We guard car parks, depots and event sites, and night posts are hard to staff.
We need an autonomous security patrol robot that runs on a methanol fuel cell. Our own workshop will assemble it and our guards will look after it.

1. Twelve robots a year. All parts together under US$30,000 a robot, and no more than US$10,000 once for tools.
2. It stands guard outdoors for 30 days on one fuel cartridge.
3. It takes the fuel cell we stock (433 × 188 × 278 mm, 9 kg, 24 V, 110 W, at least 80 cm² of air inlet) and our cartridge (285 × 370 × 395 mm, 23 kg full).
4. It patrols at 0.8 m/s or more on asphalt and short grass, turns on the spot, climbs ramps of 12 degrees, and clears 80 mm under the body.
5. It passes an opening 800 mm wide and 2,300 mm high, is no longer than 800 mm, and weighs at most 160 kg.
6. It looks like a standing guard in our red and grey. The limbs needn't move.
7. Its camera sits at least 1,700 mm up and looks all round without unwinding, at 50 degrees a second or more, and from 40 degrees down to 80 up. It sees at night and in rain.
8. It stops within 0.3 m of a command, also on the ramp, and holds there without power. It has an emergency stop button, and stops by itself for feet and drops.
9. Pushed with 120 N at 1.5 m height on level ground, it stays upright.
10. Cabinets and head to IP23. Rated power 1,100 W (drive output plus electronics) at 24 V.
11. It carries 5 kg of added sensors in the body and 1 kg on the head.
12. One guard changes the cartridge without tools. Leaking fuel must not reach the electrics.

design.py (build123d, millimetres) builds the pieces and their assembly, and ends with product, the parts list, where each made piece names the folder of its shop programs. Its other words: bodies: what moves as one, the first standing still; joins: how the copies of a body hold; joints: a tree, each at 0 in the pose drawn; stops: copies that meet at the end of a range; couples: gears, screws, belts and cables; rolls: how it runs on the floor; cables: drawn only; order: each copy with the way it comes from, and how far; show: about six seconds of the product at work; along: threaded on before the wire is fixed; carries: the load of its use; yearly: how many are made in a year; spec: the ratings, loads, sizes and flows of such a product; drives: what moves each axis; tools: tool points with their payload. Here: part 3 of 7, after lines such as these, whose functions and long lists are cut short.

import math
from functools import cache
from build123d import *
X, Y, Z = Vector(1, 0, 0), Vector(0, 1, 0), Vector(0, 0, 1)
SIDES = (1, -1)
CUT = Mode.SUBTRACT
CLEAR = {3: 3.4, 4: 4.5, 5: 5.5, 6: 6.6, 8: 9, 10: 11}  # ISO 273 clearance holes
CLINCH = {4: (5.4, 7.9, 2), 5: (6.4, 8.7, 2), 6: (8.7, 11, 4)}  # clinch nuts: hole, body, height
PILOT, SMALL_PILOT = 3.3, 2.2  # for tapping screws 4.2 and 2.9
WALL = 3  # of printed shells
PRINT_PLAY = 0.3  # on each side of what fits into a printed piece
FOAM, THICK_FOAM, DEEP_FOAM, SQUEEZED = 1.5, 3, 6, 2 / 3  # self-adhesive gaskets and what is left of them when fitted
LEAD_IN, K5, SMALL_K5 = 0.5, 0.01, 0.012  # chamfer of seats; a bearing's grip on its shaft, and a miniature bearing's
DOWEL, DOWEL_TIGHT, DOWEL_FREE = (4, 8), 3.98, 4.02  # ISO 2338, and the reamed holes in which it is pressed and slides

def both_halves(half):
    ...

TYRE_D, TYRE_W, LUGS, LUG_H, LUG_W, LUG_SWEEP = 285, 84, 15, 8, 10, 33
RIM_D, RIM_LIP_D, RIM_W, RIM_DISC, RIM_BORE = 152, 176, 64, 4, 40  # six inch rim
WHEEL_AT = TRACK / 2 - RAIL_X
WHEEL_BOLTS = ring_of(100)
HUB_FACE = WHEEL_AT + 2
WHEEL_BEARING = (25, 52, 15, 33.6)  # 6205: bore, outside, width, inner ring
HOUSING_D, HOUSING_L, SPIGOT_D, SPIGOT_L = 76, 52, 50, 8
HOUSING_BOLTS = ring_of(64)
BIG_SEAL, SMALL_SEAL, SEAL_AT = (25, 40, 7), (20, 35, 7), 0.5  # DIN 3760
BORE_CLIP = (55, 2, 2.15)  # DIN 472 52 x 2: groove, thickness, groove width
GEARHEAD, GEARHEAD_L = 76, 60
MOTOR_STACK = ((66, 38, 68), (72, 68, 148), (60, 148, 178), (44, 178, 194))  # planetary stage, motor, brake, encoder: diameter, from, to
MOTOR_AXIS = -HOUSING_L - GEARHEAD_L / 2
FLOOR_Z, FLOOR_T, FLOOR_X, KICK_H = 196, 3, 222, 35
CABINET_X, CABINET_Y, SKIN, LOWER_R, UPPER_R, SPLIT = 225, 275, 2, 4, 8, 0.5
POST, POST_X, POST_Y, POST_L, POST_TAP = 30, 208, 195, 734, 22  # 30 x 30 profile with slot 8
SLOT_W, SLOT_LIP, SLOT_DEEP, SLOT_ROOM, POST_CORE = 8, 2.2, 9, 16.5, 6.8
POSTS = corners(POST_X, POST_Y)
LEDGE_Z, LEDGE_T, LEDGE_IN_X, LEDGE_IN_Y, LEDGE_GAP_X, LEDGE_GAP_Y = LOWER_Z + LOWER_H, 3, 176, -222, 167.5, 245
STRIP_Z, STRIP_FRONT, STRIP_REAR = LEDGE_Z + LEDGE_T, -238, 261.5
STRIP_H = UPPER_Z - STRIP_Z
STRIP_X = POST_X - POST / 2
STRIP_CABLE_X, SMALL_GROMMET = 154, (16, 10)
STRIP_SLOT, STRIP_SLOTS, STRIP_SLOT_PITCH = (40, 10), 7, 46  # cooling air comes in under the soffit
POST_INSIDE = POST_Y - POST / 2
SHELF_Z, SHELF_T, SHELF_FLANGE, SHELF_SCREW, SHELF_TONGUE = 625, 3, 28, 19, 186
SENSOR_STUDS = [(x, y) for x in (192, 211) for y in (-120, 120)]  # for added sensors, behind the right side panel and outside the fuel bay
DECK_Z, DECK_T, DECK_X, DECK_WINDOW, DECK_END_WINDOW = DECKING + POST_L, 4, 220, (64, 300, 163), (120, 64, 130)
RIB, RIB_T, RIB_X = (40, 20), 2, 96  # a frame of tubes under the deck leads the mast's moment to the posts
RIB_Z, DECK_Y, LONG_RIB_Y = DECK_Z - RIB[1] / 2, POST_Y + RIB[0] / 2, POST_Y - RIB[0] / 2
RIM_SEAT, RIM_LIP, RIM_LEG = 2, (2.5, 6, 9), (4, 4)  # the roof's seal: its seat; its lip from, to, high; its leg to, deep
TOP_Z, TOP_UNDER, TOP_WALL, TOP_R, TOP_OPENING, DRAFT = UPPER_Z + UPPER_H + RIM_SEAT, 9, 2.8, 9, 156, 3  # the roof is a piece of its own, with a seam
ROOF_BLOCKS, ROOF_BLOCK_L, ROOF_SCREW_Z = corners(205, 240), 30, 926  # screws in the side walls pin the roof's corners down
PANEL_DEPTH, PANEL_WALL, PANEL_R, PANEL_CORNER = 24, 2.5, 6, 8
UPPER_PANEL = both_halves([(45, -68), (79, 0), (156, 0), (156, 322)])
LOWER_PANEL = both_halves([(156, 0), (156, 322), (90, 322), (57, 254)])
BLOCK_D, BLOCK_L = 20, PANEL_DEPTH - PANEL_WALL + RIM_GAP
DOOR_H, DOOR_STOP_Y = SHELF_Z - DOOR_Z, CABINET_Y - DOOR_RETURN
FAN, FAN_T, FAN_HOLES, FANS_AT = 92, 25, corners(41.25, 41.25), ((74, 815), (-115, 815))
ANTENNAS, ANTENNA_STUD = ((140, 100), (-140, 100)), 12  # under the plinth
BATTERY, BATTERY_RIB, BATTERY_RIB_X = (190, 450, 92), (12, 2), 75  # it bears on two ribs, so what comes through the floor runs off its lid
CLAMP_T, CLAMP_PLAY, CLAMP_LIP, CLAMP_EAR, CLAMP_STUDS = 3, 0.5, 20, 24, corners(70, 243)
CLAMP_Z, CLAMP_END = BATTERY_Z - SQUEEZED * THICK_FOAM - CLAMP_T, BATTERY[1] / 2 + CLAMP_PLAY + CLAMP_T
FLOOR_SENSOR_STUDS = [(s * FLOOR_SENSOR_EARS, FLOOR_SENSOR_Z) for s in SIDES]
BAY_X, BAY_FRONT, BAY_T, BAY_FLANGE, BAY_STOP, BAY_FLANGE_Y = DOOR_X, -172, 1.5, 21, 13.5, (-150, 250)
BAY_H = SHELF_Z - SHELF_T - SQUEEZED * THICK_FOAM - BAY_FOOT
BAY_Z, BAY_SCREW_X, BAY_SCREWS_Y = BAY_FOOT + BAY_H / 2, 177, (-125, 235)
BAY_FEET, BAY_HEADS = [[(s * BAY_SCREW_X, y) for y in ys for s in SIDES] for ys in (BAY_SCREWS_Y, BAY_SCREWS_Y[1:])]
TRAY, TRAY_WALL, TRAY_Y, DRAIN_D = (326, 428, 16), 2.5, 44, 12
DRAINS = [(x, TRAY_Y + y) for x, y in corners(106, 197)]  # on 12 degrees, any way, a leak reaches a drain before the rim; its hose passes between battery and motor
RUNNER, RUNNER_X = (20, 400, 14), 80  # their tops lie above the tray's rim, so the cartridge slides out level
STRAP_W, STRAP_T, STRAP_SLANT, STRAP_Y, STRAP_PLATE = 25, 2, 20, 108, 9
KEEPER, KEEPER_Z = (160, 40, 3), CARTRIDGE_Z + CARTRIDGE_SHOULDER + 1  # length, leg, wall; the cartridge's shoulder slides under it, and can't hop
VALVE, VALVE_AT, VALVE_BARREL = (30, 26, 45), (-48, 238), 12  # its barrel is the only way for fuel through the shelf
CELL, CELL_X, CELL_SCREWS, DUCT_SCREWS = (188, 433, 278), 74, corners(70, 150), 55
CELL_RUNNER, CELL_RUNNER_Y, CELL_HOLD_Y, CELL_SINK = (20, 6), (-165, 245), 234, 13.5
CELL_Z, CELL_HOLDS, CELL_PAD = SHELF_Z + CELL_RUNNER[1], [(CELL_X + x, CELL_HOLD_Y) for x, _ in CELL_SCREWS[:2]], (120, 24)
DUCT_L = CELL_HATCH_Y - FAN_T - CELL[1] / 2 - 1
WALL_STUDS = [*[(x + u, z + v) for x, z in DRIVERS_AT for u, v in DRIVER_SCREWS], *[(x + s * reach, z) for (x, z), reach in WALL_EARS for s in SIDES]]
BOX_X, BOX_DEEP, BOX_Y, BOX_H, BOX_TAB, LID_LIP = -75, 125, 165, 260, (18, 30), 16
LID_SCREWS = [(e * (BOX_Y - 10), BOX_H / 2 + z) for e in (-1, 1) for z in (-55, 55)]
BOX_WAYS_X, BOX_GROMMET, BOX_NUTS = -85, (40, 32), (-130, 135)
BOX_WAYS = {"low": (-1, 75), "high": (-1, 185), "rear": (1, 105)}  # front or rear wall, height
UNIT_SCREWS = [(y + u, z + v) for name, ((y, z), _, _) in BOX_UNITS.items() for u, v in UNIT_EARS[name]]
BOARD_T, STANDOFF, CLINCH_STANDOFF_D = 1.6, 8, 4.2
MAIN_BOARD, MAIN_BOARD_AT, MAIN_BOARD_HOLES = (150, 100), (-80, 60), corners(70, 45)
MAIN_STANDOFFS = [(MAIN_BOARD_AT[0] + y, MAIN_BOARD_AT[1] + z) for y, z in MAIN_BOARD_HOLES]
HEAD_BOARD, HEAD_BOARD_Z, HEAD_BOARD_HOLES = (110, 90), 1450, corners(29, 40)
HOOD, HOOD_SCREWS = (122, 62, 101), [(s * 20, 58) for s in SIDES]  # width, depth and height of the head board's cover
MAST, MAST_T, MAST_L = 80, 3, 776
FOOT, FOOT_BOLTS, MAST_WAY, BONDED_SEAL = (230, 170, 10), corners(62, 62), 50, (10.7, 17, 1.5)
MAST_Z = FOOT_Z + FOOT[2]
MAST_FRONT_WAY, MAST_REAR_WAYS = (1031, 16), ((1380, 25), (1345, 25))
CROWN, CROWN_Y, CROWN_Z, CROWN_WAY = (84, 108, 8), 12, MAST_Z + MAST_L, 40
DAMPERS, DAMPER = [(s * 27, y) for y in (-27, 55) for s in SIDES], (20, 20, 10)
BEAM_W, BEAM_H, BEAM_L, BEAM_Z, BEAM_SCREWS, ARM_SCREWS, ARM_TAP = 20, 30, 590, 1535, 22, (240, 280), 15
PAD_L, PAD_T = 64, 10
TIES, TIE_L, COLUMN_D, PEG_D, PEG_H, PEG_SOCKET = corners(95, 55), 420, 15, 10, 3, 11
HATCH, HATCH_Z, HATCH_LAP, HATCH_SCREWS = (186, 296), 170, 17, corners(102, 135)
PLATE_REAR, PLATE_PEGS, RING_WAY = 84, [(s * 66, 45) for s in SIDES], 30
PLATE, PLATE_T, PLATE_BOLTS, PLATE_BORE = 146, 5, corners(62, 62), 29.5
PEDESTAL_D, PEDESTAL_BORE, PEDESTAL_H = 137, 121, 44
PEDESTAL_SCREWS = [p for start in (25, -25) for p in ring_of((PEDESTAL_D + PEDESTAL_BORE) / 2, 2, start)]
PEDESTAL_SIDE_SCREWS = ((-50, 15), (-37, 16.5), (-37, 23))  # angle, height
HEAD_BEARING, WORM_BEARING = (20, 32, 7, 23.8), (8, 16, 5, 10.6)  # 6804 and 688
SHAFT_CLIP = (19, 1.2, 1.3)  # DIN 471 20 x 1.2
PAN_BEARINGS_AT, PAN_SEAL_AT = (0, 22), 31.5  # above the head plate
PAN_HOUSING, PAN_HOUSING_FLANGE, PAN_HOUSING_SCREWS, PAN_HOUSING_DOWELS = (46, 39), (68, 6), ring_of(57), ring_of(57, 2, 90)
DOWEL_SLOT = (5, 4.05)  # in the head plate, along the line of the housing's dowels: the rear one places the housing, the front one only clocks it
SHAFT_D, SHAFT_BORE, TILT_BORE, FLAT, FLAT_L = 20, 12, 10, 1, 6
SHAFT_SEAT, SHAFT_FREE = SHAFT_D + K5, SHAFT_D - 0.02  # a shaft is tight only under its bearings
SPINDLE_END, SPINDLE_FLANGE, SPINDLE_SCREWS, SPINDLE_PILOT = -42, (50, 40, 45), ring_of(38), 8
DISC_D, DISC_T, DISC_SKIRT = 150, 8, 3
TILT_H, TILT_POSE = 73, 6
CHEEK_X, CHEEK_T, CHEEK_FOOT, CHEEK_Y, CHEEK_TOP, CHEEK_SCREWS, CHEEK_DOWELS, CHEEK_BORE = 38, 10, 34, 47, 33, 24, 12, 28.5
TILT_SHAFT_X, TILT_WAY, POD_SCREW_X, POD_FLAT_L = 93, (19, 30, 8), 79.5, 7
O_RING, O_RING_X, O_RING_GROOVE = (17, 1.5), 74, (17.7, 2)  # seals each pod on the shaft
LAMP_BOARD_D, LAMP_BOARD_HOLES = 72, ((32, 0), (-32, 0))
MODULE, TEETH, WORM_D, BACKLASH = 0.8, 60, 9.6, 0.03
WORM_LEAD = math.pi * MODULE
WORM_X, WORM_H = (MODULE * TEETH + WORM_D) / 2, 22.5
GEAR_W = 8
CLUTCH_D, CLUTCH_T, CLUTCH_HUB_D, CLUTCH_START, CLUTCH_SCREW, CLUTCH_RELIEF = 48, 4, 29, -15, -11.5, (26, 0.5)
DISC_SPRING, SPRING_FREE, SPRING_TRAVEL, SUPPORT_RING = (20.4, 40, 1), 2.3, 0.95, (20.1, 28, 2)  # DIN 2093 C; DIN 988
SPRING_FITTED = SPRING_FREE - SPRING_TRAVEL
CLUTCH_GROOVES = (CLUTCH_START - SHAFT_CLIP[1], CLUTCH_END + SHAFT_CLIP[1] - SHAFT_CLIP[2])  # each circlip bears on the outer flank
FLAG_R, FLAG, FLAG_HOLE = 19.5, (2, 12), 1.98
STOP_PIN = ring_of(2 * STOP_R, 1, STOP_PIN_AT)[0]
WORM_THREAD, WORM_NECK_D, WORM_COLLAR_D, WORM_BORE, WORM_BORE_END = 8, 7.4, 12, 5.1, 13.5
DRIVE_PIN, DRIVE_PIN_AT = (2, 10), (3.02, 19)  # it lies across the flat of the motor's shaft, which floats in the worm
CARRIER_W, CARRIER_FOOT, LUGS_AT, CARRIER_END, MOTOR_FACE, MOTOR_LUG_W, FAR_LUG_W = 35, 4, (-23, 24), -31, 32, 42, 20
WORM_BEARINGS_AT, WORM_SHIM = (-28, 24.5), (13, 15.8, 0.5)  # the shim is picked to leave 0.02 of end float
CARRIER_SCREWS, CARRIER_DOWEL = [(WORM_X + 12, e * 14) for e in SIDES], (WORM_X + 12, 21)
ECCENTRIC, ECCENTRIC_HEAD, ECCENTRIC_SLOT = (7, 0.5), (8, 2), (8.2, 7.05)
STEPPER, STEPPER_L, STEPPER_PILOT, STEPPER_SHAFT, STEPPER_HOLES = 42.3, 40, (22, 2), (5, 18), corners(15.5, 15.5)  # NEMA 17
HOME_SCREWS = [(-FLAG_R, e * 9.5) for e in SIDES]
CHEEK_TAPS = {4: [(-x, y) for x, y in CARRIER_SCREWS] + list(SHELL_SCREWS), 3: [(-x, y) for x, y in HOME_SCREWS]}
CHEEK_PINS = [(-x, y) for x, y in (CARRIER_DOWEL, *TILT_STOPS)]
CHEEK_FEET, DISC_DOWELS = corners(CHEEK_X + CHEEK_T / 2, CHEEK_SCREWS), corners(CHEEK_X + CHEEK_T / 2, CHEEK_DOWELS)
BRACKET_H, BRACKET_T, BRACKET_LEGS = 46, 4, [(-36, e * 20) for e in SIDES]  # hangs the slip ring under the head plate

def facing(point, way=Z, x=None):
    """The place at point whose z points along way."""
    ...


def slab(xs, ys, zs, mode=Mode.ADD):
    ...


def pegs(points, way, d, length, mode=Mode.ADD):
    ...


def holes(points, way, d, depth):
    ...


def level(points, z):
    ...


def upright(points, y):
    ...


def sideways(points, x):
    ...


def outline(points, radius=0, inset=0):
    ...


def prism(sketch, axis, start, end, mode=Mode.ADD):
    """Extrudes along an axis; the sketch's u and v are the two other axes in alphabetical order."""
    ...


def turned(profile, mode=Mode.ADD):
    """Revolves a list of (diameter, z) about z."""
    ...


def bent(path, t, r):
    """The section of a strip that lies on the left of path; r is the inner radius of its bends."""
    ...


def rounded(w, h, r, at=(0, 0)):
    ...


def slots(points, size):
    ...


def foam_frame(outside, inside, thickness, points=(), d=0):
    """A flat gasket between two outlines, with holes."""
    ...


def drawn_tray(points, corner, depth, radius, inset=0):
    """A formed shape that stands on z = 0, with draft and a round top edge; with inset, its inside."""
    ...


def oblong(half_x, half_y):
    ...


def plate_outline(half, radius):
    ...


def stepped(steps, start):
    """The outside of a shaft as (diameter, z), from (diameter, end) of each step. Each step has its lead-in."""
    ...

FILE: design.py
def make_sensor_strip():
    with BuildPart() as strip:
        prism(bent([(SPLIT / 2, STRIP_FRONT), (STRIP_X, STRIP_FRONT), (STRIP_X, STRIP_REAR), (LEDGE_GAP_X, STRIP_REAR)], SKIN, SKIN), "z", -STRIP_H / 2, STRIP_H / 2)
        holes([(STRIP_X, e * POST_Y, 0) for e in SIDES], -X, CLEAR[6], SKIN)
        holes([(STRIP_CABLE_X, STRIP_FRONT, 0)], Y, SMALL_GROMMET[0], SKIN)
        prism(slots([(STRIP_SLOT_PITCH * (k - (STRIP_SLOTS - 1) / 2), 0) for k in range(STRIP_SLOTS)], STRIP_SLOT), "x", STRIP_X - SKIN, STRIP_X, CUT)
    return strip.part


def make_shelf():
    """Its tongue runs on to the door, as the roof of the fuel bay."""
    root = POST_INSIDE - 2 * SHELF_T - 2
    with BuildPart() as shelf:
        prism(bent([(POST_INSIDE, -SHELF_FLANGE), (POST_INSIDE, 0), (-POST_INSIDE, 0), (-POST_INSIDE, -SHELF_FLANGE)], SHELF_T, SHELF_T), "x", -FLOOR_X, FLOOR_X)
        slab((-SHELF_TONGUE - 4, SHELF_TONGUE + 4), (root, POST_INSIDE), (-SHELF_FLANGE, 0), CUT)
        slab((-SHELF_TONGUE, SHELF_TONGUE), (root, DOOR_STOP_Y), (-SHELF_T, 0))
        for e in SIDES:
            holes([(s * POST_X, e * POST_INSIDE, -SHELF_SCREW) for s in SIDES], Y * -e, CLEAR[6], SHELF_T)
        holes(level(CELL_HOLDS, 0), -Z, CLINCH[6][0], SHELF_T)
        holes(level([(BOX_X + BOX_WAYS_X / 2, y) for y in BOX_NUTS] + BAY_HEADS, 0), -Z, CLEAR[5], SHELF_T)
        holes(level([VALVE_AT], 0), -Z, VALVE_BARREL + 0.5, SHELF_T)
        holes(level(SENSOR_STUDS, 0), -Z, 4, SHELF_T)
    return shelf.part


def make_cell_runner():
    width, high = CELL_RUNNER
    with BuildPart() as runner:
        slab((-width / 2, width / 2), CELL_RUNNER_Y, (0, high))
        with Locations(*[facing((0, y, 0), -Z) for _, y in CELL_SCREWS[::2]]):
            CounterSinkHole(CLEAR[6] / 2, CELL_SINK / 2, high, 90)
        holes([(0, CELL_HOLD_Y, 0)], Z, CLEAR[6], high)
    return runner.part


def make_cell_pad():
    with BuildPart() as pad:
        prism(rounded(*CELL_PAD, 4), "z", 0, DEEP_FOAM)
    return pad.part


def make_deck():
    with BuildPart() as deck:
        prism(rounded(2 * DECK_X, 2 * DECK_Y, 6), "z", 0, DECK_T)
        for s in SIDES:
            prism(rounded(*DECK_WINDOW[:2], 20, (s * DECK_WINDOW[2], 0)), "z", 0, DECK_T, CUT)
            prism(rounded(*DECK_END_WINDOW[:2], 20, (0, s * DECK_END_WINDOW[2])), "z", 0, DECK_T, CUT)
        holes(level(POSTS, 0), Z, CLEAR[8], DECK_T)
        holes(level(FOOT_BOLTS, 0), Z, CLEAR[10], DECK_T)
        holes([(0, 0, 0)], Z, MAST_WAY, DECK_T)
    return deck.part


def deck_rib(half):
    with BuildPart() as tube:
        prism(rounded(*RIB, RIB_T), "x", -half, half)
        prism(rounded(RIB[0] - 2 * RIB_T, RIB[1] - 2 * RIB_T, RIB_T / 4), "x", -half, half, CUT)
    return tube.part


CROSS_RIB_X = STRIP_X - 1


def make_cross_rib():
    return deck_rib(CROSS_RIB_X)


def make_long_rib():
    return deck_rib(LONG_RIB_Y)


TOP_FORM = (oblong(CABINET_X, CABINET_Y), UPPER_R + SKIN, TOP_UNDER + TOP_WALL, TOP_R)
TRAY_FORM = (oblong(TRAY[0] / 2, TRAY[1] / 2), 12, TRAY[2], PANEL_R)
TRAY_DRAINS = [(x, TRAY_Y - y) for x, y in DRAINS]  # it is formed upside down
UPPER_PANEL_FORM = (UPPER_PANEL, PANEL_CORNER, PANEL_DEPTH, PANEL_R)
LOWER_PANEL_FORM = (LOWER_PANEL, PANEL_CORNER, PANEL_DEPTH, PANEL_R)
ROOF_BLOCK_Z = TOP_Z + TOP_UNDER - ROOF_BLOCK_L
ROOF_PIN_H, ROOF_PIN_HOLE = ROOF_SCREW_Z - ROOF_BLOCK_Z, 4.2


def formed(form, wall):
    with BuildPart() as tray:
        add(drawn_tray(*form))
        add(drawn_tray(*form, wall), mode=CUT)
    return tray.part


def make_cabinet_top():
    with BuildPart() as top:
        add(formed(TOP_FORM, TOP_WALL))
        prism(rounded(TOP_OPENING, TOP_OPENING, 12), "z", 0, TOP_FORM[2], CUT)
        holes(level(TIES, 0), Z, CLEAR[6], TOP_FORM[2])
        holes(level(ANTENNAS, 0), Z, ANTENNA_STUD + 0.5, TOP_FORM[2])
    return top.part


def make_roof_block():
    with BuildPart() as block:
        pegs([(0, 0, 0)], Z, BLOCK_D, ROOF_BLOCK_L)
        holes([(-BLOCK_D / 2, 0, ROOF_PIN_H)], X, ROOF_PIN_HOLE, BLOCK_D)
    return block.part


def make_rim_gasket():
    """Sits on the edge of the upper skins. Its lip stands up inside the roof's rim and presses on it, so the roof laps the joint by 7."""
    def inside(inset):
        return rounded(2 * (CABINET_X - inset), 2 * (CABINET_Y - inset), UPPER_R + SKIN - inset)

    (lip, back, high), (leg, deep) = RIM_LIP, RIM_LEG
    with BuildPart() as seal:
        prism(inside(lip), "z", 0, high)
        chamfer(seal.faces().sort_by(Axis.Z)[-1].edges(), 2.5)
        prism(inside(0), "z", 0, RIM_SEAT)
        prism(inside(SKIN), "z", -deep, 0)
        prism(inside(leg), "z", -deep, 0, CUT)
        prism(inside(back), "z", 0, high, CUT)
    return seal.part


def make_roof_gasket():
    """Seals the cabinet top to the mast's foot, so no water that comes down the waist gets in. Washers on the tie rods set its squeeze."""
    return foam_frame(rounded(FOOT[0], FOOT[1], 12), rounded(TOP_OPENING, TOP_OPENING, 12), FOAM, TIES, 10.5)


def make_upper_panel():
    return formed(UPPER_PANEL_FORM, PANEL_WALL)


def make_lower_panel():
    return formed(LOWER_PANEL_FORM, PANEL_WALL)


def make_spill_tray():
    with BuildPart() as tray:
        add(formed(TRAY_FORM, TRAY_WALL))
        holes(level(TRAY_DRAINS, 0), Z, DRAIN_D + 0.5, TRAY[2])
    return tray.part


def make_runner():
    """Its end at the door is a ramp."""
    width, length, high = RUNNER
    with BuildPart() as runner:
        prism(outline([(-length / 2, 0), (length / 2 + high / 2, 0), (length / 2 - high / 2, high), (-length / 2, high)]), "x", -width / 2, width / 2)
    return runner.part


def make_bay_side():
    """Turned over, the left one. The flange at the door is the door's stop and the lock's keeper."""
    top, relief = BAY_H / 2, 2 * BAY_T + 1
    with BuildPart() as side:
        slab((0, BAY_T), (BAY_FRONT - SKIN, DOOR_STOP_Y - relief), (relief - top, top - relief))
        prism(bent([(BAY_FLANGE, top), (0, top), (0, -top), (BAY_FLANGE, -top)], BAY_T, BAY_T), "y", *BAY_FLANGE_Y)
        prism(bent([(BAY_T, 0), (BAY_T, DOOR_STOP_Y), (BAY_T - BAY_STOP, DOOR_STOP_Y)], BAY_T, BAY_T), "z", relief - top, top - relief)
        for s in SIDES:
            slab((0, BAY_T), (BAY_FRONT - SKIN, BAY_FLANGE_Y[0] - 2), (0, s * top))
        holes([(BAY_SCREW_X - BAY_X, y, -top) for y in BAY_SCREWS_Y], Z, CLEAR[5], BAY_H)
        holes([(0, STRAP_Y, 0)], X, CLEAR[6], BAY_T)
    return side.part


def make_bay_front():
    with BuildPart() as wall:
        slab((-BAY_X, BAY_X), (-SKIN, 0), (-BAY_H / 2, BAY_H / 2))
        holes([(x, 0, z - BAY_Z) for x, z in WALL_STUDS], -Y, 4, SKIN)
    return wall.part


def make_bay_gasket():
    """Under the three walls, and over them. It is open to the door, so what misses the tray runs out there."""
    def pan(half, front):
        return outline(both_halves([(half, front), (half, DOOR_STOP_Y)]))

    return foam_frame(pan(BAY_X + BAY_FLANGE, BAY_FRONT - SKIN - 1), pan(BAY_X - 3, BAY_FRONT + 3), THICK_FOAM, BAY_FEET, CLEAR[6])


def make_cartridge_keeper():
    length, leg, wall = KEEPER
    with BuildPart() as keeper:
        prism(outline([(0, 0), (leg, 0), (leg, wall), (wall, wall), (wall, leg), (0, leg)]), "x", -length / 2, length / 2)
    return keeper.part


def make_panel_block():
    with BuildPart() as block:
        pegs([(0, 0, 0)], Z, BLOCK_D, BLOCK_L)
        holes([(0, 0, 0)], Z, PILOT, BLOCK_L)
    return block.part

def make_battery_clamp():
    """A skid pan that presses the battery against the floor; its lips hold the sides."""
    half, side, high = BATTERY[0] / 2 - CLAMP_T - 2, BATTERY[0] / 2 + CLAMP_PLAY + CLAMP_T, FLOOR_Z - CLAMP_Z
    hat = [(CLAMP_END, 0), (CLAMP_END, high - CLAMP_T), (CLAMP_END + CLAMP_EAR, high - CLAMP_T)]
    with BuildPart() as clamp:
        prism(bent([*[(-y, z) for y, z in reversed(hat)], *hat], CLAMP_T, CLAMP_T), "x", -half, half)
        prism(bent([(-side, CLAMP_LIP), (-side, 0), (side, 0), (side, CLAMP_LIP)], CLAMP_T, CLAMP_T), "y", 10 - CLAMP_END, CLAMP_END - 10)
        holes(level(CLAMP_STUDS, high), -Z, CLEAR[6], CLAMP_T)
        holes([(x, -CLAMP_END, z - CLAMP_Z) for x, z in FLOOR_SENSOR_STUDS], Y, 4, 2 * CLAMP_END)
    return clamp.part


def make_battery_pad():
    return foam_frame(rounded(BATTERY[0] - 10, BATTERY[1] - 10, 8), rounded(BATTERY[0] - 70, BATTERY[1] - 70, 8), THICK_FOAM)


def make_electronics_box():
    """Its back wall is the bulkhead between the fuel cell and the electronics. Roof and floor lap over the end walls, whose tabs take the lid."""
    relief, (tab, tab_w) = 2 * SKIN + 1, BOX_TAB
    with BuildPart() as box:
        prism(bent([(relief - BOX_DEEP, -BOX_Y), (0, -BOX_Y), (0, BOX_Y), (relief - BOX_DEEP, BOX_Y)], SKIN, SKIN), "z", relief, BOX_H - relief)
        prism(bent([(-BOX_DEEP, 0), (0, 0), (0, BOX_H), (-BOX_DEEP, BOX_H)], SKIN, SKIN), "y", relief - BOX_Y, BOX_Y - relief)
        for z in (0, BOX_H - SKIN):
            slab((-BOX_DEEP, -relief), (-BOX_Y, BOX_Y), (z, z + SKIN))
        for e in SIDES:
            slab((-BOX_DEEP, -relief), (e * (BOX_Y - SKIN), e * BOX_Y), (SKIN + 0.5, BOX_H - SKIN - 0.5))
        for y, z in LID_SCREWS:
            e = math.copysign(1, y)
            slab((-BOX_DEEP, relief - BOX_DEEP), (y, e * BOX_Y), (z - tab_w / 2 - SKIN, z + tab_w / 2 + SKIN), CUT)
            path = [(-BOX_DEEP / 2, e * BOX_Y), (-BOX_DEEP, e * BOX_Y), (-BOX_DEEP, e * (BOX_Y - tab))]
            prism(bent(path[::int(e)], SKIN, SKIN), "z", z - tab_w / 2, z + tab_w / 2)
        holes(sideways(LID_SCREWS, -BOX_DEEP), X, CLINCH[4][0], SKIN)
        for e, z in BOX_WAYS.values():
            holes([(BOX_WAYS_X, e * BOX_Y, z)], Y * -e, BOX_GROMMET[0], SKIN)
        holes([(BOX_WAYS_X / 2, y, 0) for y in BOX_NUTS], Z, CLINCH[5][0], SKIN)
        holes(sideways(UNIT_SCREWS, 0), -X, CLINCH[4][0], SKIN)
        holes(sideways(MAIN_STANDOFFS, 0), -X, CLINCH_STANDOFF_D, SKIN)
    return box.part


LID_X = -BOX_DEEP - SQUEEZED * THICK_FOAM - SKIN
LID_HOLES = [(y, z - BOX_H / 2) for y, z in LID_SCREWS]


def make_box_lid():
    """Its lip laps over the roof."""
    top = BOX_H + 2 * SKIN
    with BuildPart() as lid:
        prism(bent([(LID_X + LID_LIP, top), (LID_X, top), (LID_X, 0.5)], SKIN, SKIN), "y", -BOX_Y, BOX_Y)
        holes(sideways(LID_SCREWS, LID_X), X, CLEAR[4], SKIN)
    return lid.part


def make_lid_gasket():
    return foam_frame(rounded(2 * BOX_Y, BOX_H - 1, 1), rounded(2 * (BOX_Y - BOX_TAB[0]), BOX_H - 24, 6), THICK_FOAM, LID_HOLES, CLEAR[5])


def make_warm_air_duct():
    with BuildPart() as duct:
        with BuildSketch():
            Circle(FAN / 2)
            SlotCenterToCenter(2 * DUCT_SCREWS, 16)
        extrude(amount=WALL)
        pegs([(0, 0, 0)], Z, FAN, DUCT_L)
        holes([(0, 0, 0)], Z, FAN - 5, DUCT_L)
        holes([(s * DUCT_SCREWS, 0, 0) for s in SIDES], Z, CLEAR[4], WALL)
    return duct.part


# Mast
MAST_TAPS = [(x, MAST / 2, HEAD_BOARD_Z + z - MAST_Z) for x, z in HEAD_BOARD_HOLES + HOOD_SCREWS]
BEHIND_PAD = [(s * BEAM_SCREWS, MAST / 2, BEAM_Z - MAST_Z) for s in SIDES]


def make_mast():
    with BuildPart() as mast:
        prism(rounded(MAST, MAST, MAST_T + 1), "z", 0, MAST_L)
        prism(rounded(MAST - 2 * MAST_T, MAST - 2 * MAST_T, 1), "z", 0, MAST_L, CUT)
        holes([(0, -MAST / 2, MAST_FRONT_WAY[0] - MAST_Z)], Y, MAST_FRONT_WAY[1], MAST_T)
        for z, d in MAST_REAR_WAYS:
            holes([(0, MAST / 2, z - MAST_Z)], -Y, d, MAST_T)
        holes(MAST_TAPS, -Y, 3, MAST_T)
        holes(BEHIND_PAD, -Y, CLEAR[8], MAST_T)
    return mast.part


def make_mast_foot():
    with BuildPart() as foot:
        prism(rounded(FOOT[0], FOOT[1], 12), "z", 0, FOOT[2])
        holes([(0, 0, 0)], Z, MAST_WAY, FOOT[2])
        holes(level(FOOT_BOLTS, 0), Z, CLEAR[10], FOOT[2])
        holes(level(TIES, 0), Z, 5, FOOT[2])
    return foot.part


def make_mast_crown():
    with BuildPart() as crown:
        prism(rounded(CROWN[0], CROWN[1], 5, (0, CROWN_Y)), "z", 0, CROWN[2])
        holes([(0, 0, 0)], Z, CROWN_WAY, CROWN[2])
        holes(level(DAMPERS, 0), Z, 6, CROWN[2])
    return crown.part


def make_beam_pad():
    with BuildPart() as pad:
        prism(rounded(PAD_L, BEAM_H, 4), "z", 0, PAD_T)
        holes([(s * BEAM_SCREWS, 0, 0) for s in SIDES], Z, 6, PAD_T)
    return pad.part


def make_shoulder_beam():
    with BuildPart() as beam:
        Box(BEAM_L, BEAM_W, BEAM_H)
        holes([(s * BEAM_SCREWS, -BEAM_W / 2, 0) for s in SIDES], Y, CLEAR[6], BEAM_W)
        holes([(s * x, 0, BEAM_H / 2) for s in SIDES for x in ARM_SCREWS], -Z, 6, ARM_TAP)
    return beam.part


def make_board_cover():
    """A hood over the head board, open below, where the leads go in."""
    width, deep, high = HOOD
    roof = HEAD_BOARD[1] / 2 + 2 * WALL
    with BuildPart() as hood:
        slab((-width / 2, width / 2), (-MAST / 4, deep), (roof - high, roof))
        slab((WALL - width / 2, width / 2 - WALL), (-MAST, deep - WALL), (roof - high, roof - WALL), CUT)
        slab((-MAST / 2 - PRINT_PLAY, MAST / 2 + PRINT_PLAY), (-MAST, 0), (roof - high, roof), CUT)
        slab((-MAST / 2 + 4, MAST / 2 - 4), (0, WALL), (roof, HOOD_SCREWS[0][1] + 6))
        holes(upright(HOOD_SCREWS, 0), Y, CLEAR[3], WALL)
    return hood.part


def make_chest_back():
    with BuildPart() as back:
        prism(rounded(HATCH[0] + 2 * HATCH_LAP, HATCH[1] + HATCH_LAP, 12), "y", 0, SKIN)
        holes(upright(HATCH_SCREWS, 0), Y, CLEAR[4], SKIN)
    return back.part


# Pan and tilt
PLATE_TAPS, SINK_D = {4: CARRIER_SCREWS + BRACKET_LEGS, 3: HOME_SCREWS}, 9
PLATE_DOWELS = {DOWEL_TIGHT: [(CARRIER_DOWEL[0], -CARRIER_DOWEL[1])], DOWEL_FREE: PAN_HOUSING_DOWELS[:1]}


def dowel_slot():
    with BuildSketch() as slot, Locations(PAN_HOUSING_DOWELS[1]):
        SlotOverall(*DOWEL_SLOT, rotation=90)
    return slot.sketch


def make_head_plate():
    with BuildPart() as plate:
        prism(plate_outline(PLATE / 2, 4), "z", 0, PLATE_T)
        holes(level(PLATE_PEGS, 0), Z, 4, PLATE_T)
        with Locations(*seats(level(PAN_HOUSING_SCREWS + PEDESTAL_SCREWS, 0), -Z)):
            CounterSinkHole(CLEAR[4] / 2, SINK_D / 2, PLATE_T, 90)
        holes([(0, 0, 0)], Z, PLATE_BORE, PLATE_T)
        holes(level(PLATE_BOLTS, 0), Z, CLEAR[5], PLATE_T)
        for d, points in (PLATE_TAPS | PLATE_DOWELS).items():
            holes(level(points, 0), Z, d, PLATE_T)
        prism(dowel_slot(), "z", 0, PLATE_T, CUT)
    return plate.part


PEDESTAL_OUTSIDE, PEDESTAL_TAP = stepped([(PEDESTAL_D, PEDESTAL_H)], 0), 10
PEDESTAL_SIDES = [Rot(0, 0, angle) * facing((PEDESTAL_D / 2, 0, z), X) for angle, z in PEDESTAL_SIDE_SCREWS]


def make_pedestal():
    with BuildPart() as pedestal:
        turned([(PEDESTAL_BORE, 0), *PEDESTAL_OUTSIDE, (PEDESTAL_BORE, PEDESTAL_H)])
        holes(level(PEDESTAL_SCREWS, 0), Z, 4, PEDESTAL_TAP)
        with Locations(*PEDESTAL_SIDES):
            Hole(1.5, (PEDESTAL_D - PEDESTAL_BORE) / 2 + 1)
    return pedestal.part


PAN_HOUSING_OUTSIDE = stepped([PAN_HOUSING_FLANGE, PAN_HOUSING], 0)
PAN_SHOULDER = PAN_BEARINGS_AT[1] + HEAD_BEARING[2]
SPACER = (HEAD_BEARING[1] - 0.1, CHEEK_BORE, PAN_BEARINGS_AT[1] - HEAD_BEARING[2])
INNER_SPACER = (23.5, SHAFT_D + 0.1, SPACER[2])


def make_pan_housing():
    bore, seal, top = HEAD_BEARING[1], BIG_SEAL[1], PAN_HOUSING[1]
    with BuildPart() as housing:
        turned([(bore + 2 * LEAD_IN, 0), *PAN_HOUSING_OUTSIDE, (seal + 2 * LEAD_IN, top), (seal, top - LEAD_IN), (seal, PAN_SEAL_AT), (CHEEK_BORE, PAN_SEAL_AT), (CHEEK_BORE, PAN_SHOULDER), (bore, PAN_SHOULDER), (bore, LEAD_IN)])
        holes(level(PAN_HOUSING_SCREWS, 0), Z, 4, PAN_HOUSING_FLANGE[1])
        holes(level(PAN_HOUSING_DOWELS, 0), Z, DOWEL_TIGHT, PAN_HOUSING_FLANGE[1])
    return housing.part


def make_bearing_spacer():
    with BuildPart() as spacer:
        pegs([(0, 0, 0)], Z, SPACER[0], SPACER[2])
        holes([(0, 0, 0)], Z, SPACER[1], SPACER[2])
    return spacer.part


def make_inner_spacer():
    return make_ring(INNER_SPACER[1], INNER_SPACER[0], 0, INNER_SPACER[2])


def shaft_groove(start, d=SHAFT_CLIP[0], width=SHAFT_CLIP[2]):
    with BuildPart() as groove:
        pegs([(0, 0, start)], Z, SHAFT_D + 2, width)
        holes([(0, 0, start)], Z, d, width)
    add(groove.part, mode=CUT)


SPINDLE_TOP = SPINDLE_FLANGE[2] + SPINDLE_PILOT
SPINDLE = stepped([(SHAFT_FREE, PAN_SHOULDER), (BIG_SEAL[0], SPINDLE_FLANGE[1]), (SPINDLE_FLANGE[0], SPINDLE_FLANGE[2]), (SHAFT_D - 0.03, SPINDLE_TOP)], SPINDLE_END)
SPINDLE_FLAT_Z, SPINDLE_MOUTH = -PLATE_T - WORM_H - CLUTCH_SCREW, [(SHAFT_BORE, SPINDLE_END + 1), (SHAFT_BORE + 2, SPINDLE_END)]
SPINDLE_CLIPS = [z - SHAFT_CLIP[2] for z in (0, *[-PLATE_T - WORM_H - start for start in CLUTCH_GROOVES])]


def make_pan_spindle():
    with BuildPart() as spindle:
        turned([*SPINDLE_MOUTH, *SPINDLE, (SHAFT_BORE, SPINDLE_TOP)])
        for start in PAN_BEARINGS_AT:
            add(make_ring(SHAFT_BORE + 2, SHAFT_SEAT, start, start + HEAD_BEARING[2]))
        for start in SPINDLE_CLIPS:
            shaft_groove(start)
        slab((-SHAFT_D, SHAFT_D), (-SHAFT_D, FLAT - SHAFT_D / 2), (SPINDLE_FLAT_Z - FLAT_L / 2, SPINDLE_FLAT_Z + FLAT_L / 2), CUT)
        with Locations(*[facing((x, y, SPINDLE_FLANGE[1]), -Z) for x, y in SPINDLE_SCREWS]):
            CounterSinkHole(CLEAR[4] / 2, SINK_D / 2, SPINDLE_FLANGE[2] - SPINDLE_FLANGE[1], 90)
    return spindle.part


DISC_OUTSIDE, DISC_RECESS = [(DISC_D - 1, -DISC_SKIRT), (DISC_D, 0.5 - DISC_SKIRT), (DISC_D, DISC_T - 2), (DISC_D - 4, DISC_T)], PEDESTAL_D + 2


def make_pan_disc():
    with BuildPart() as disc:
        turned([(SHAFT_D + 2 * LEAD_IN, 0), (DISC_RECESS, 0), (DISC_RECESS, -DISC_SKIRT), *DISC_OUTSIDE, (SHAFT_D, DISC_T), (SHAFT_D, LEAD_IN)])
        holes(level(SPINDLE_SCREWS, 0), Z, 4, DISC_T)
        holes(level(CHEEK_FEET, 0), Z, CLEAR[5], DISC_T)
        holes(level(DISC_DOWELS, 0), Z, DOWEL_TIGHT, DISC_T)
    return disc.part


CHEEK_OUTLINE, CHEEK_TAP = both_halves([(CHEEK_FOOT, -TILT_H), (CHEEK_Y, -22), (CHEEK_Y, 22), (30, CHEEK_TOP)]), 14


def make_cheek():
    with BuildPart() as cheek:
        prism(outline(CHEEK_OUTLINE), "z", 0, CHEEK_T)
        seat = CHEEK_T - HEAD_BEARING[2]
        turned([(0, 0), (CHEEK_BORE, 0), (CHEEK_BORE, seat), (HEAD_BEARING[1], seat), (HEAD_BEARING[1], CHEEK_T - LEAD_IN), (HEAD_BEARING[1] + 2 * LEAD_IN, CHEEK_T), (0, CHEEK_T)], CUT)
        for d, points in CHEEK_TAPS.items():
            holes(level(points, 0), Z, d, CHEEK_T)
        holes([(s * CHEEK_SCREWS, -TILT_H, CHEEK_T / 2) for s in SIDES], Y, 5, CHEEK_TAP)
        holes([(s * CHEEK_DOWELS, -TILT_H, CHEEK_T / 2) for s in SIDES], Y, DOWEL_FREE, DOWEL[1] - 2)
        holes(level(CHEEK_PINS, 0), Z, DOWEL_TIGHT, CHEEK_T)
    return cheek.part


TILT_SHAFT = stepped([(SHAFT_FREE, TILT_SHAFT_X)], -TILT_SHAFT_X)
TILT_SEATS = (-CHEEK_X - CHEEK_T, CHEEK_X + CHEEK_T - HEAD_BEARING[2])
TILT_FLAT_Z = WORM_H + CLUTCH_SCREW - CHEEK_X
TILT_CLIPS = [CHEEK_X + CHEEK_T, -CHEEK_X - CHEEK_T - SHAFT_CLIP[2], *[WORM_H - CHEEK_X + start for start in CLUTCH_GROOVES]]


def make_tilt_shaft():
    flat = SHAFT_D / 2 - FLAT
    with BuildPart() as shaft:
        turned([(TILT_BORE, -TILT_SHAFT_X), *TILT_SHAFT, (TILT_BORE, TILT_SHAFT_X)])
        for start in TILT_SEATS:
            add(make_ring(TILT_BORE + 2, SHAFT_SEAT, start, start + HEAD_BEARING[2]))
        for start in TILT_CLIPS:
            shaft_groove(start)
        slab((-SHAFT_D, SHAFT_D), (flat, SHAFT_D), (TILT_FLAT_Z - FLAT_L / 2, TILT_FLAT_Z + FLAT_L / 2), CUT)
        for s in SIDES:  # a flat for each pod's set screw, and a groove for its O-ring
            slab((-flat, -SHAFT_D), (-SHAFT_D, SHAFT_D), (s * POD_SCREW_X - POD_FLAT_L / 2, s * POD_SCREW_X + POD_FLAT_L / 2), CUT)
            shaft_groove(s * O_RING_X - O_RING_GROOVE[1] / 2, *O_RING_GROOVE)
        with BuildSketch(Plane.XZ):  # the pods' leads enter here
            with Locations((0, TILT_WAY[0])):
                SlotOverall(TILT_WAY[1], TILT_WAY[2], rotation=90)
        extrude(amount=SHAFT_D, mode=CUT)
    return shaft.part


WORM_TIP_D, WORM_ROOT_D, FLANK = WORM_D + 2 * MODULE, WORM_D - 2.5 * MODULE, math.tan(math.radians(20))
WORM_START, WORM_END, WORM_NECKS = WORM_BEARINGS_AT[0] + 0.2, WORM_BEARINGS_AT[1] + WORM_BEARING[2] - 0.2, (-14, 12)
WORM_JOURNAL, WORM_SEAT, WORM_SHOULDER_D = WORM_BEARING[0] + SMALL_K5, WORM_BEARING[1] - K5 / 2, 10
WORM_GAP = WORM_LEAD / 2 + BACKLASH  # between the flanks, at the pitch line
WORM_BLANK = [(WORM_JOURNAL - 0.6, WORM_START), (WORM_JOURNAL, WORM_START + 0.3), (WORM_JOURNAL, LUGS_AT[0]), (WORM_SHOULDER_D, LUGS_AT[0]), (WORM_SHOULDER_D, WORM_NECKS[0]), (WORM_NECK_D, WORM_NECKS[0]),
              (WORM_NECK_D, -WORM_THREAD), (WORM_TIP_D, -WORM_THREAD), (WORM_TIP_D, WORM_THREAD), (WORM_NECK_D, WORM_THREAD), (WORM_NECK_D, WORM_NECKS[1]), (WORM_COLLAR_D, WORM_NECKS[1]),
              (WORM_COLLAR_D, WORM_BEARINGS_AT[1]), (WORM_JOURNAL, WORM_BEARINGS_AT[1]), (WORM_JOURNAL, WORM_END - 0.3), (WORM_JOURNAL - 0.6, WORM_END)]


def make_worm():
    groove = [(d / 2, s * (WORM_GAP / 2 + (d - WORM_D) / 2 * FLANK)) for d, s in ((WORM_ROOT_D, -1), (WORM_TIP_D + 0.4, -1), (WORM_TIP_D + 0.4, 1), (WORM_ROOT_D, 1))]
    turn = sweep(Plane.XZ * outline(groove), Helix(WORM_LEAD, WORM_LEAD, WORM_D / 2), is_frenet=True)
    with BuildPart() as worm:
        turned([(0, WORM_START), *WORM_BLANK, (0, WORM_END)])
        for k in range(-4, 4):
            add(Pos(0, 0, k * WORM_LEAD) * turn, mode=CUT)
        holes([(0, 0, WORM_END)], -Z, WORM_BORE, WORM_END - WORM_BORE_END)
        holes([(-WORM_COLLAR_D, *DRIVE_PIN_AT)], X, FLAG_HOLE, 2 * WORM_COLLAR_D)
    return worm.part


GEAR_D, GEAR_HELIX, GEAR_BORE = MODULE * (TEETH + 2), math.degrees(math.atan(MODULE / WORM_D)), SHAFT_D + 0.02


def make_worm_wheel():
    pitch = MODULE * TEETH / 2
    base = pitch * math.cos(math.radians(20))
    radii, twist = (pitch - 1.25 * MODULE, pitch, pitch + MODULE), math.degrees(GEAR_W * MODULE / WORM_D / pitch)

    def flank(tooth, side):
        involute = [math.tan(a) - a for a in (math.acos(base / r) for r in radii)]
        angles = [2 * math.pi * (tooth + 0.5) / TEETH + side * ((WORM_LEAD / 2 - BACKLASH) / 2 / pitch + involute[1] - i) for i in involute]
        return [(r * math.cos(a), r * math.sin(a)) for r, a in zip(radii, angles)]

    with BuildSketch() as teeth:
        with BuildLine():
            for k in range(TEETH):
                ThreePointArc(*flank(k, -1))
                Line(flank(k, -1)[2], flank(k, 1)[2])
                ThreePointArc(*flank(k, 1))
                Line(flank(k, 1)[0], flank(k + 1, -1)[0])
        make_face()
    with BuildPart() as wheel:
        add(Solid.extrude_linear_with_rotation(Location((0, 0, -GEAR_W / 2), (0, 0, -twist / 2)) * teeth.face(), (0, 0, 0), (0, 0, GEAR_W), twist))
        holes([(0, 0, -GEAR_W / 2)], Z, GEAR_BORE, GEAR_W)
        chamfer(wheel.edges().filter_by(GeomType.CIRCLE).filter_by(lambda e: abs(e.length - math.pi * GEAR_BORE) < 0.01).sort_by(Axis.Z)[0], LEAD_IN)
    return wheel.part


CLUTCH_FACE = -GEAR_W / 2
CLUTCH_OUTSIDE = [(CLUTCH_HUB_D, CLUTCH_START), (CLUTCH_HUB_D, CLUTCH_FACE - CLUTCH_T), (CLUTCH_D, CLUTCH_FACE - CLUTCH_T), (CLUTCH_D, CLUTCH_FACE)]


def make_clutch_collar():
    """It carries the home flag, so a slip of the wheel doesn't move the zero."""
    with BuildPart() as collar:
        turned([(GEAR_BORE, CLUTCH_START + 0.2), (GEAR_BORE + 0.4, CLUTCH_START), *CLUTCH_OUTSIDE, (GEAR_BORE, CLUTCH_FACE)])
        holes([(0, 0, CLUTCH_FACE)], -Z, *CLUTCH_RELIEF)
        holes([(0, 0, CLUTCH_SCREW)], Y, 4, CLUTCH_HUB_D)
        holes([(-FLAG_R, 0, CLUTCH_FACE)], -Z, FLAG_HOLE, CLUTCH_T)
        holes([(*STOP_PIN, CLUTCH_FACE)], -Z, DOWEL_TIGHT, CLUTCH_T)
    return collar.part


CARRIER_THROAT = 12


def eccentric_slot():
    """In the carrier's foot; its u is the carrier's x, and its v runs along the worm."""
    x, y = CARRIER_SCREWS[1]
    with BuildSketch() as slot, Locations((x - WORM_X, -y)):
        SlotOverall(*ECCENTRIC_SLOT, rotation=90)
    return slot.sketch


def make_worm_carrier():
    half, floor = MOTOR_LUG_W / 2, CARRIER_FOOT - WORM_H
    with BuildPart() as carrier:
        slab((-half, half), (-WORM_H, half), (CARRIER_END, MOTOR_FACE))
        slab((-half, half), (floor, half), LUGS_AT, CUT)
        for s in SIDES:  # the key for the motor's screws passes here
            slab((s * FAR_LUG_W / 2, s * half), (floor, half), (CARRIER_END, 0), CUT)
            slab((s * CARRIER_W / 2, s * half), (-WORM_H, floor), (CARRIER_END, LUGS_AT[1]), CUT)
        holes([(0, 0, MOTOR_FACE)], -Z, CARRIER_THROAT, MOTOR_FACE - CARRIER_END)
        holes([(0, 0, MOTOR_FACE)], -Z, WORM_SEAT, MOTOR_FACE - WORM_BEARINGS_AT[0])
        holes([(0, 0, MOTOR_FACE)], -Z, STEPPER_PILOT[0] + 0.1, STEPPER_PILOT[1])
        holes(level(STEPPER_HOLES, MOTOR_FACE), -Z, CLEAR[3], MOTOR_FACE - LUGS_AT[1])
        for (x, y), d in ((CARRIER_SCREWS[0], CLEAR[4]), (CARRIER_DOWEL, DOWEL_FREE)):
            holes([(x - WORM_X, floor, -y)], -Y, d, CARRIER_FOOT)
        prism(eccentric_slot(), "y", -WORM_H, floor, CUT)
    return carrier.part


# Circuit boards
def bare_board(sketch, points):
    with BuildPart() as board:
        prism(sketch, "z", 0, BOARD_T)
        holes(level(points, 0), Z, 3.2, BOARD_T)
    return board.part


def make_main_board():
    return bare_board(outline(oblong(MAIN_BOARD[0] / 2, MAIN_BOARD[1] / 2)), MAIN_BOARD_HOLES)


def make_head_board():
    return bare_board(outline(oblong(HEAD_BOARD[0] / 2, HEAD_BOARD[1] / 2)), HEAD_BOARD_HOLES)


def make_lamp_board():
    return bare_board(Circle(LAMP_BOARD_D / 2), LAMP_BOARD_HOLES)


# Standard parts
HEADS = {  # head diameter, head height, key
    "ISO4762": {3: (5.5, 3, 2.5), 4: (7, 4, 3), 5: (8.5, 5, 4), 6: (10, 6, 5), 8: (13, 8, 6)},
    "ISO7380": {3: (5.7, 1.65, 2), 4: (7.6, 2.2, 2.5), 5: (9.5, 2.75, 3), 6: (10.5, 3.3, 4), 8: (14, 4.4, 5)},
    "ISO10642": {4: (8.96, 2.48, 2.5), 6: (13.44, 3.72, 4)},
    "ISO4017": {10: (16, 6.4, 0)},
    "ISO4026": {4: (4, 0, 2), 6: (6, 0, 3)},
    "TAPPING": {2.9: (5.5, 2.4, 0), 4.2: (8, 3.4, 0)},
}
NUTS = {4: (7, 3.2, 5), 5: (8, 4.7, 6.2), 6: (10, 5.2, 7), 10: (16, 8.4, 11.4)}  # ISO 10511: across flats, hexagon, overall


def hexagon(across):
    with BuildSketch() as sketch:
        RegularPolygon(across / 2, 6, major_radius=False)
    return sketch.sketch


@cache
def make_screw(standard):
    kind, size = standard.split()
    d, length = map(float, size.lstrip("M").split("x"))
    head, high, key = HEADS[kind][d]
    tip = [(0, -length), (0.2 * d, -length), (d, 0.8 * d - length)] if kind == "TAPPING" else [(0, -length), (0.78 * d, -length), (d, 0.12 * d - length)]
    top = {"ISO4762": [(d, 0), (head, 0), (head, 0.9 * high), (0.9 * head, high), (0, high)], "ISO10642": [(d, -high), (head, 0), (0, 0)], "ISO4017": [(d, 0), (0, 0)], "ISO4026": [(d, 0), (0, 0)]}
    with BuildPart() as screw:
        turned(tip + top.get(kind, [(d, 0), (head, 0), (head, 0.3 * high), (0.85 * head, 0.7 * high), (0.55 * head, high), (0, high)]))
        crown = 0 if kind == "ISO10642" else high
        if kind == "ISO4017":
            prism(hexagon(head), "z", 0, high)
        elif key:
            prism(hexagon(key), "z", crown - 0.45 * d, crown, CUT)
        else:
            for a, b in ((0.5 * d, 0.1 * d), (0.1 * d, 0.5 * d)):
                slab((-a, a), (-b, b), (0.4 * high, high), CUT)
    return screw.part


def make_lock_nut(d):
    across, low, high = NUTS[d]
    with BuildPart() as nut:
        prism(hexagon(across), "z", 0, low)
        pegs([(0, 0, 0)], Z, 0.9 * across, high)
        holes([(0, 0, 0)], Z, d, high)
    return nut.part


def make_terminal_nut():
    with BuildPart() as nut:
        prism(hexagon(13), "z", 0, 6.8)
        holes([(0, 0, 0)], Z, 8, 6.8)
    return nut.part


def make_ring(bore, outside, start, end):
    with BuildPart() as ring:
        pegs([(0, 0, start)], Z, outside, end - start)
        if bore:
            holes([(0, 0, start)], Z, bore, end - start)
    return ring.part


def make_rod(d, length):
    return make_ring(0, d, -length, 0)


def make_stud(d, length=15):
    return make_ring(0, d, 0, length)


def make_pin(d, length):
    with BuildPart() as pin:
        turned([(0, 0), (0.8 * d, 0), (d, 0.1 * d), (d, length - 0.1 * d), (0.8 * d, length), (0, length)])
    return pin.part


def make_clinch_nut(d):
    shank, body, high = CLINCH[d]
    with BuildPart() as nut:
        turned([(d, -0.9), (shank, -0.9), (shank, 0), (body, 0), (body, high), (d, high)])
    return nut.part


def make_washer(size):
    return make_ring(size[0], size[1], 0, size[2])


def make_disc_spring():
    """As fitted, pressed down by three quarters of its cone."""
    bore, outside, t = DISC_SPRING
    with BuildPart() as spring:
        turned([(outside, 0), (outside, t), (bore, SPRING_FITTED), (bore, SPRING_FITTED - t)])
    return spring.part


def make_inner_ring(bearing):
    return make_ring(bearing[0], bearing[3], 0, bearing[2])


def make_outer_ring(bearing):
    """With its balls and seals."""
    bore, outside, width, inner = bearing
    race = outside - (inner - bore)
    with BuildPart() as ring:
        turned([(inner + 0.1, 0.3), (race, 0.3), (race, 0), (outside, 0), (outside, width), (race, width), (race, width - 0.3), (inner + 0.1, width - 0.3)])
    return ring.part


def make_shaft_seal(size):
    d, outside, w = size
    with BuildPart() as seal:
        turned([(outside - 1, 0), (outside, 0.7), (outside, w), (outside - 4, w), (outside - 4, 2), (d + 4, 2), (d + 4, w - 0.5), (d + 3, w - 0.5), (d, w - 2), (d + 2, 2), (d, 0.6), (d + 3, 0)])
    return seal.part


def circlip(outside, inside, shift, gap, thickness):
    with BuildPart() as clip:
        with BuildSketch():
            with Locations((0, max(shift, 0))):
                Circle(outside / 2)
            with Locations((0, min(shift, 0))):
                Circle(inside / 2, mode=CUT)
            Rectangle(gap, outside, align=(Align.CENTER, Align.MAX), mode=CUT)
        extrude(amount=thickness)
    return clip.part


def make_bore_circlip():
    return circlip(BORE_CLIP[0], BORE_CLIP[0] - 7.5, -0.9, 7.6, BORE_CLIP[1])


def make_shaft_circlip():
    return circlip(SHAFT_CLIP[0] + 4.2, SHAFT_CLIP[0], 0.5, 3.6, SHAFT_CLIP[1])


def make_key(key):
    with BuildPart() as piece:
        with BuildSketch():
            SlotOverall(key[1], key[0])
        extrude(amount=key[0])
        chamfer(piece.faces().sort_by(Axis.Z)[0].edges() + piece.faces().sort_by(Axis.Z)[-1].edges(), 0.3)
    return piece.part


def make_slot_nut():
    """Its sprung ball, pressed in by the slot's floor, keeps it at its height."""
    half = [(3.9, 1.2), (3.9, 0), (6.75, 0), (6.75, -3.2), (3.8, -6.2)]
    with BuildPart() as nut:
        prism(outline(both_halves(half)), "x", -8, 14)
        with Locations((11, 0, SLOT_LIP - SLOT_DEEP + 1.75)):
            Sphere(1.75)
        holes([(0, 0, 2)], -Z, 6, 10)
    return nut.part


def make_standoff():
    with BuildPart() as standoff:
        prism(hexagon(5.5), "z", 0, STANDOFF)
        pegs([(0, 0, 0)], -Z, 3, 6)
        holes([(0, 0, STANDOFF)], -Z, 3, 6)
    return standoff.part


def make_grommet(hole, bore, panel):
    with BuildPart() as grommet:
        turned([(bore, -2), (hole + 3, -2), (hole + 4, 0), (hole, 0), (hole, panel), (hole + 4, panel), (hole + 3, panel + 2), (bore, panel + 2)])
    return grommet.part


def make_o_ring():
    with BuildPart() as ring:
        Torus(sum(O_RING) / 2, O_RING[1] / 2)
    return ring.part


def make_eccentric():
    d, throw = ECCENTRIC
    with BuildPart() as bush:
        pegs([(0, -throw, 0)], -Z, d, CARRIER_FOOT - 0.2)
        prism(Pos(0, -throw) * hexagon(ECCENTRIC_HEAD[0]), "z", 0, ECCENTRIC_HEAD[1])
        holes([(0, 0, -CARRIER_FOOT)], Z, 4.1, 2 * CARRIER_FOOT)
    return bush.part


def make_breather():
    with BuildPart() as vent:
        panel_body(7, 2.5, 4, 5)
        holes([(0, 0, 2.5)], -Z, 3, 1)
    return vent.part


def make_damper():
    d, high, stud = DAMPER
    with BuildPart() as damper:
        turned([(0, -stud), (6, -stud), (6, 0), (d, 0), (d, 2), (d - 2, high / 2), (d, high - 2), (d, high), (6, high), (6, high - 7), (0, high - 7)])
    return damper.part


# Bought units: wheels and drives
BEAD_R = RIM_D / 2 - 1.6  # the bead is stretched onto the rim

def tyre_section(side, crown):
    """From bead to bead, in radius and width; side runs from the rim's lip to the edge of the tread."""
    with BuildSketch(Plane.XZ) as section:
        with BuildLine():
            for s in SIDES:
                points = [(r, s * w) for r, w in [(RIM_LIP_D / 2 + 0.5, RIM_W / 2), *side]]
                Polyline((BEAD_R, 0), (BEAD_R, s * RIM_W / 2), points[0])
                for k in range(0, len(side), 2):
                    ThreePointArc(*points[k:k + 3])
            ThreePointArc(side[-1], (crown, 0), (side[-1][0], -side[-1][1]))
        make_face()
    return section.sketch


def make_tyre():
    radius, half = TYRE_D / 2, TYRE_W / 2
    base = radius - LUG_H
    envelope = revolve(tyre_section([(radius - 30, half - 2), (radius - 10, half), (radius - 7, half - 1.2), (radius - 5.5, half - 4)], radius), Axis.Z)
    with BuildPart() as lug:
        bar = [(-LUG_W / 2, -4), (LUG_W / 2 + 2, -4), (LUG_SWEEP - 6 + LUG_W, 0.7 * half), (LUG_SWEEP + LUG_W, half + 2), (LUG_SWEEP - 2, half + 2), (LUG_SWEEP - 9, 0.72 * half)]
        prism(outline(bar), "x", radius - 36, radius + 1)
        add(Rot(0, 0, 180) * envelope, mode=Mode.INTERSECT)
    other = mirror(lug.part, Plane.XY)
    with BuildPart() as tyre:
        revolve(tyre_section([(base - 32, half - 4.7), (base - 19, half - 5), (base - 11, half - 8), (base - 6, half - 15)], base), Axis.Z)
        add([piece.transformed(rotate=(0, 0, 360 * (k + shift) / LUGS)) for piece, shift in ((lug.part, 0), (other, 0.5)) for k in range(LUGS)])
        revolve(Plane.XZ * rounded(2 * 24, RIM_W - 6, 20, (base - 29, 0)), Axis.Z, mode=CUT)
    return tyre.part


def make_rim():
    half, disc = RIM_W / 2, HUB_FACE - WHEEL_AT
    flange = [(RIM_D, half), (RIM_LIP_D, half), (RIM_LIP_D, half + 2.5), (RIM_D - 2, half + 2.5), (RIM_D - 4, half)]
    with BuildPart() as rim:
        turned([*flange, (RIM_D - 4, disc + RIM_DISC), (RIM_BORE, disc + RIM_DISC), (RIM_BORE, disc), (RIM_D - 4, disc), *[(d, -z) for d, z in reversed(flange)]])
        holes(level(WHEEL_BOLTS, disc), Z, CLEAR[10], RIM_DISC)
    return rim.part


def make_gearhead():
    with BuildPart() as case:
        prism(rounded(GEARHEAD, GEARHEAD, 9), "z", -HOUSING_L - GEARHEAD_L, -HOUSING_L)
        pegs([(0, 0, -HOUSING_L)], Z, WHEEL_BEARING[1] - 0.04, 3)
        pegs([(MOTOR_STACK[0][1], 0, MOTOR_AXIS)], X, MOTOR_STACK[0][0] - 8, MOTOR_STACK[0][2] - MOTOR_STACK[0][1])
        holes([(0, 0, 0)], -Z, 35.1, HOUSING_L + GEARHEAD_L)
        holes(level(HOUSING_BOLTS, -HOUSING_L), -Z, 6, 14)
    return case.part
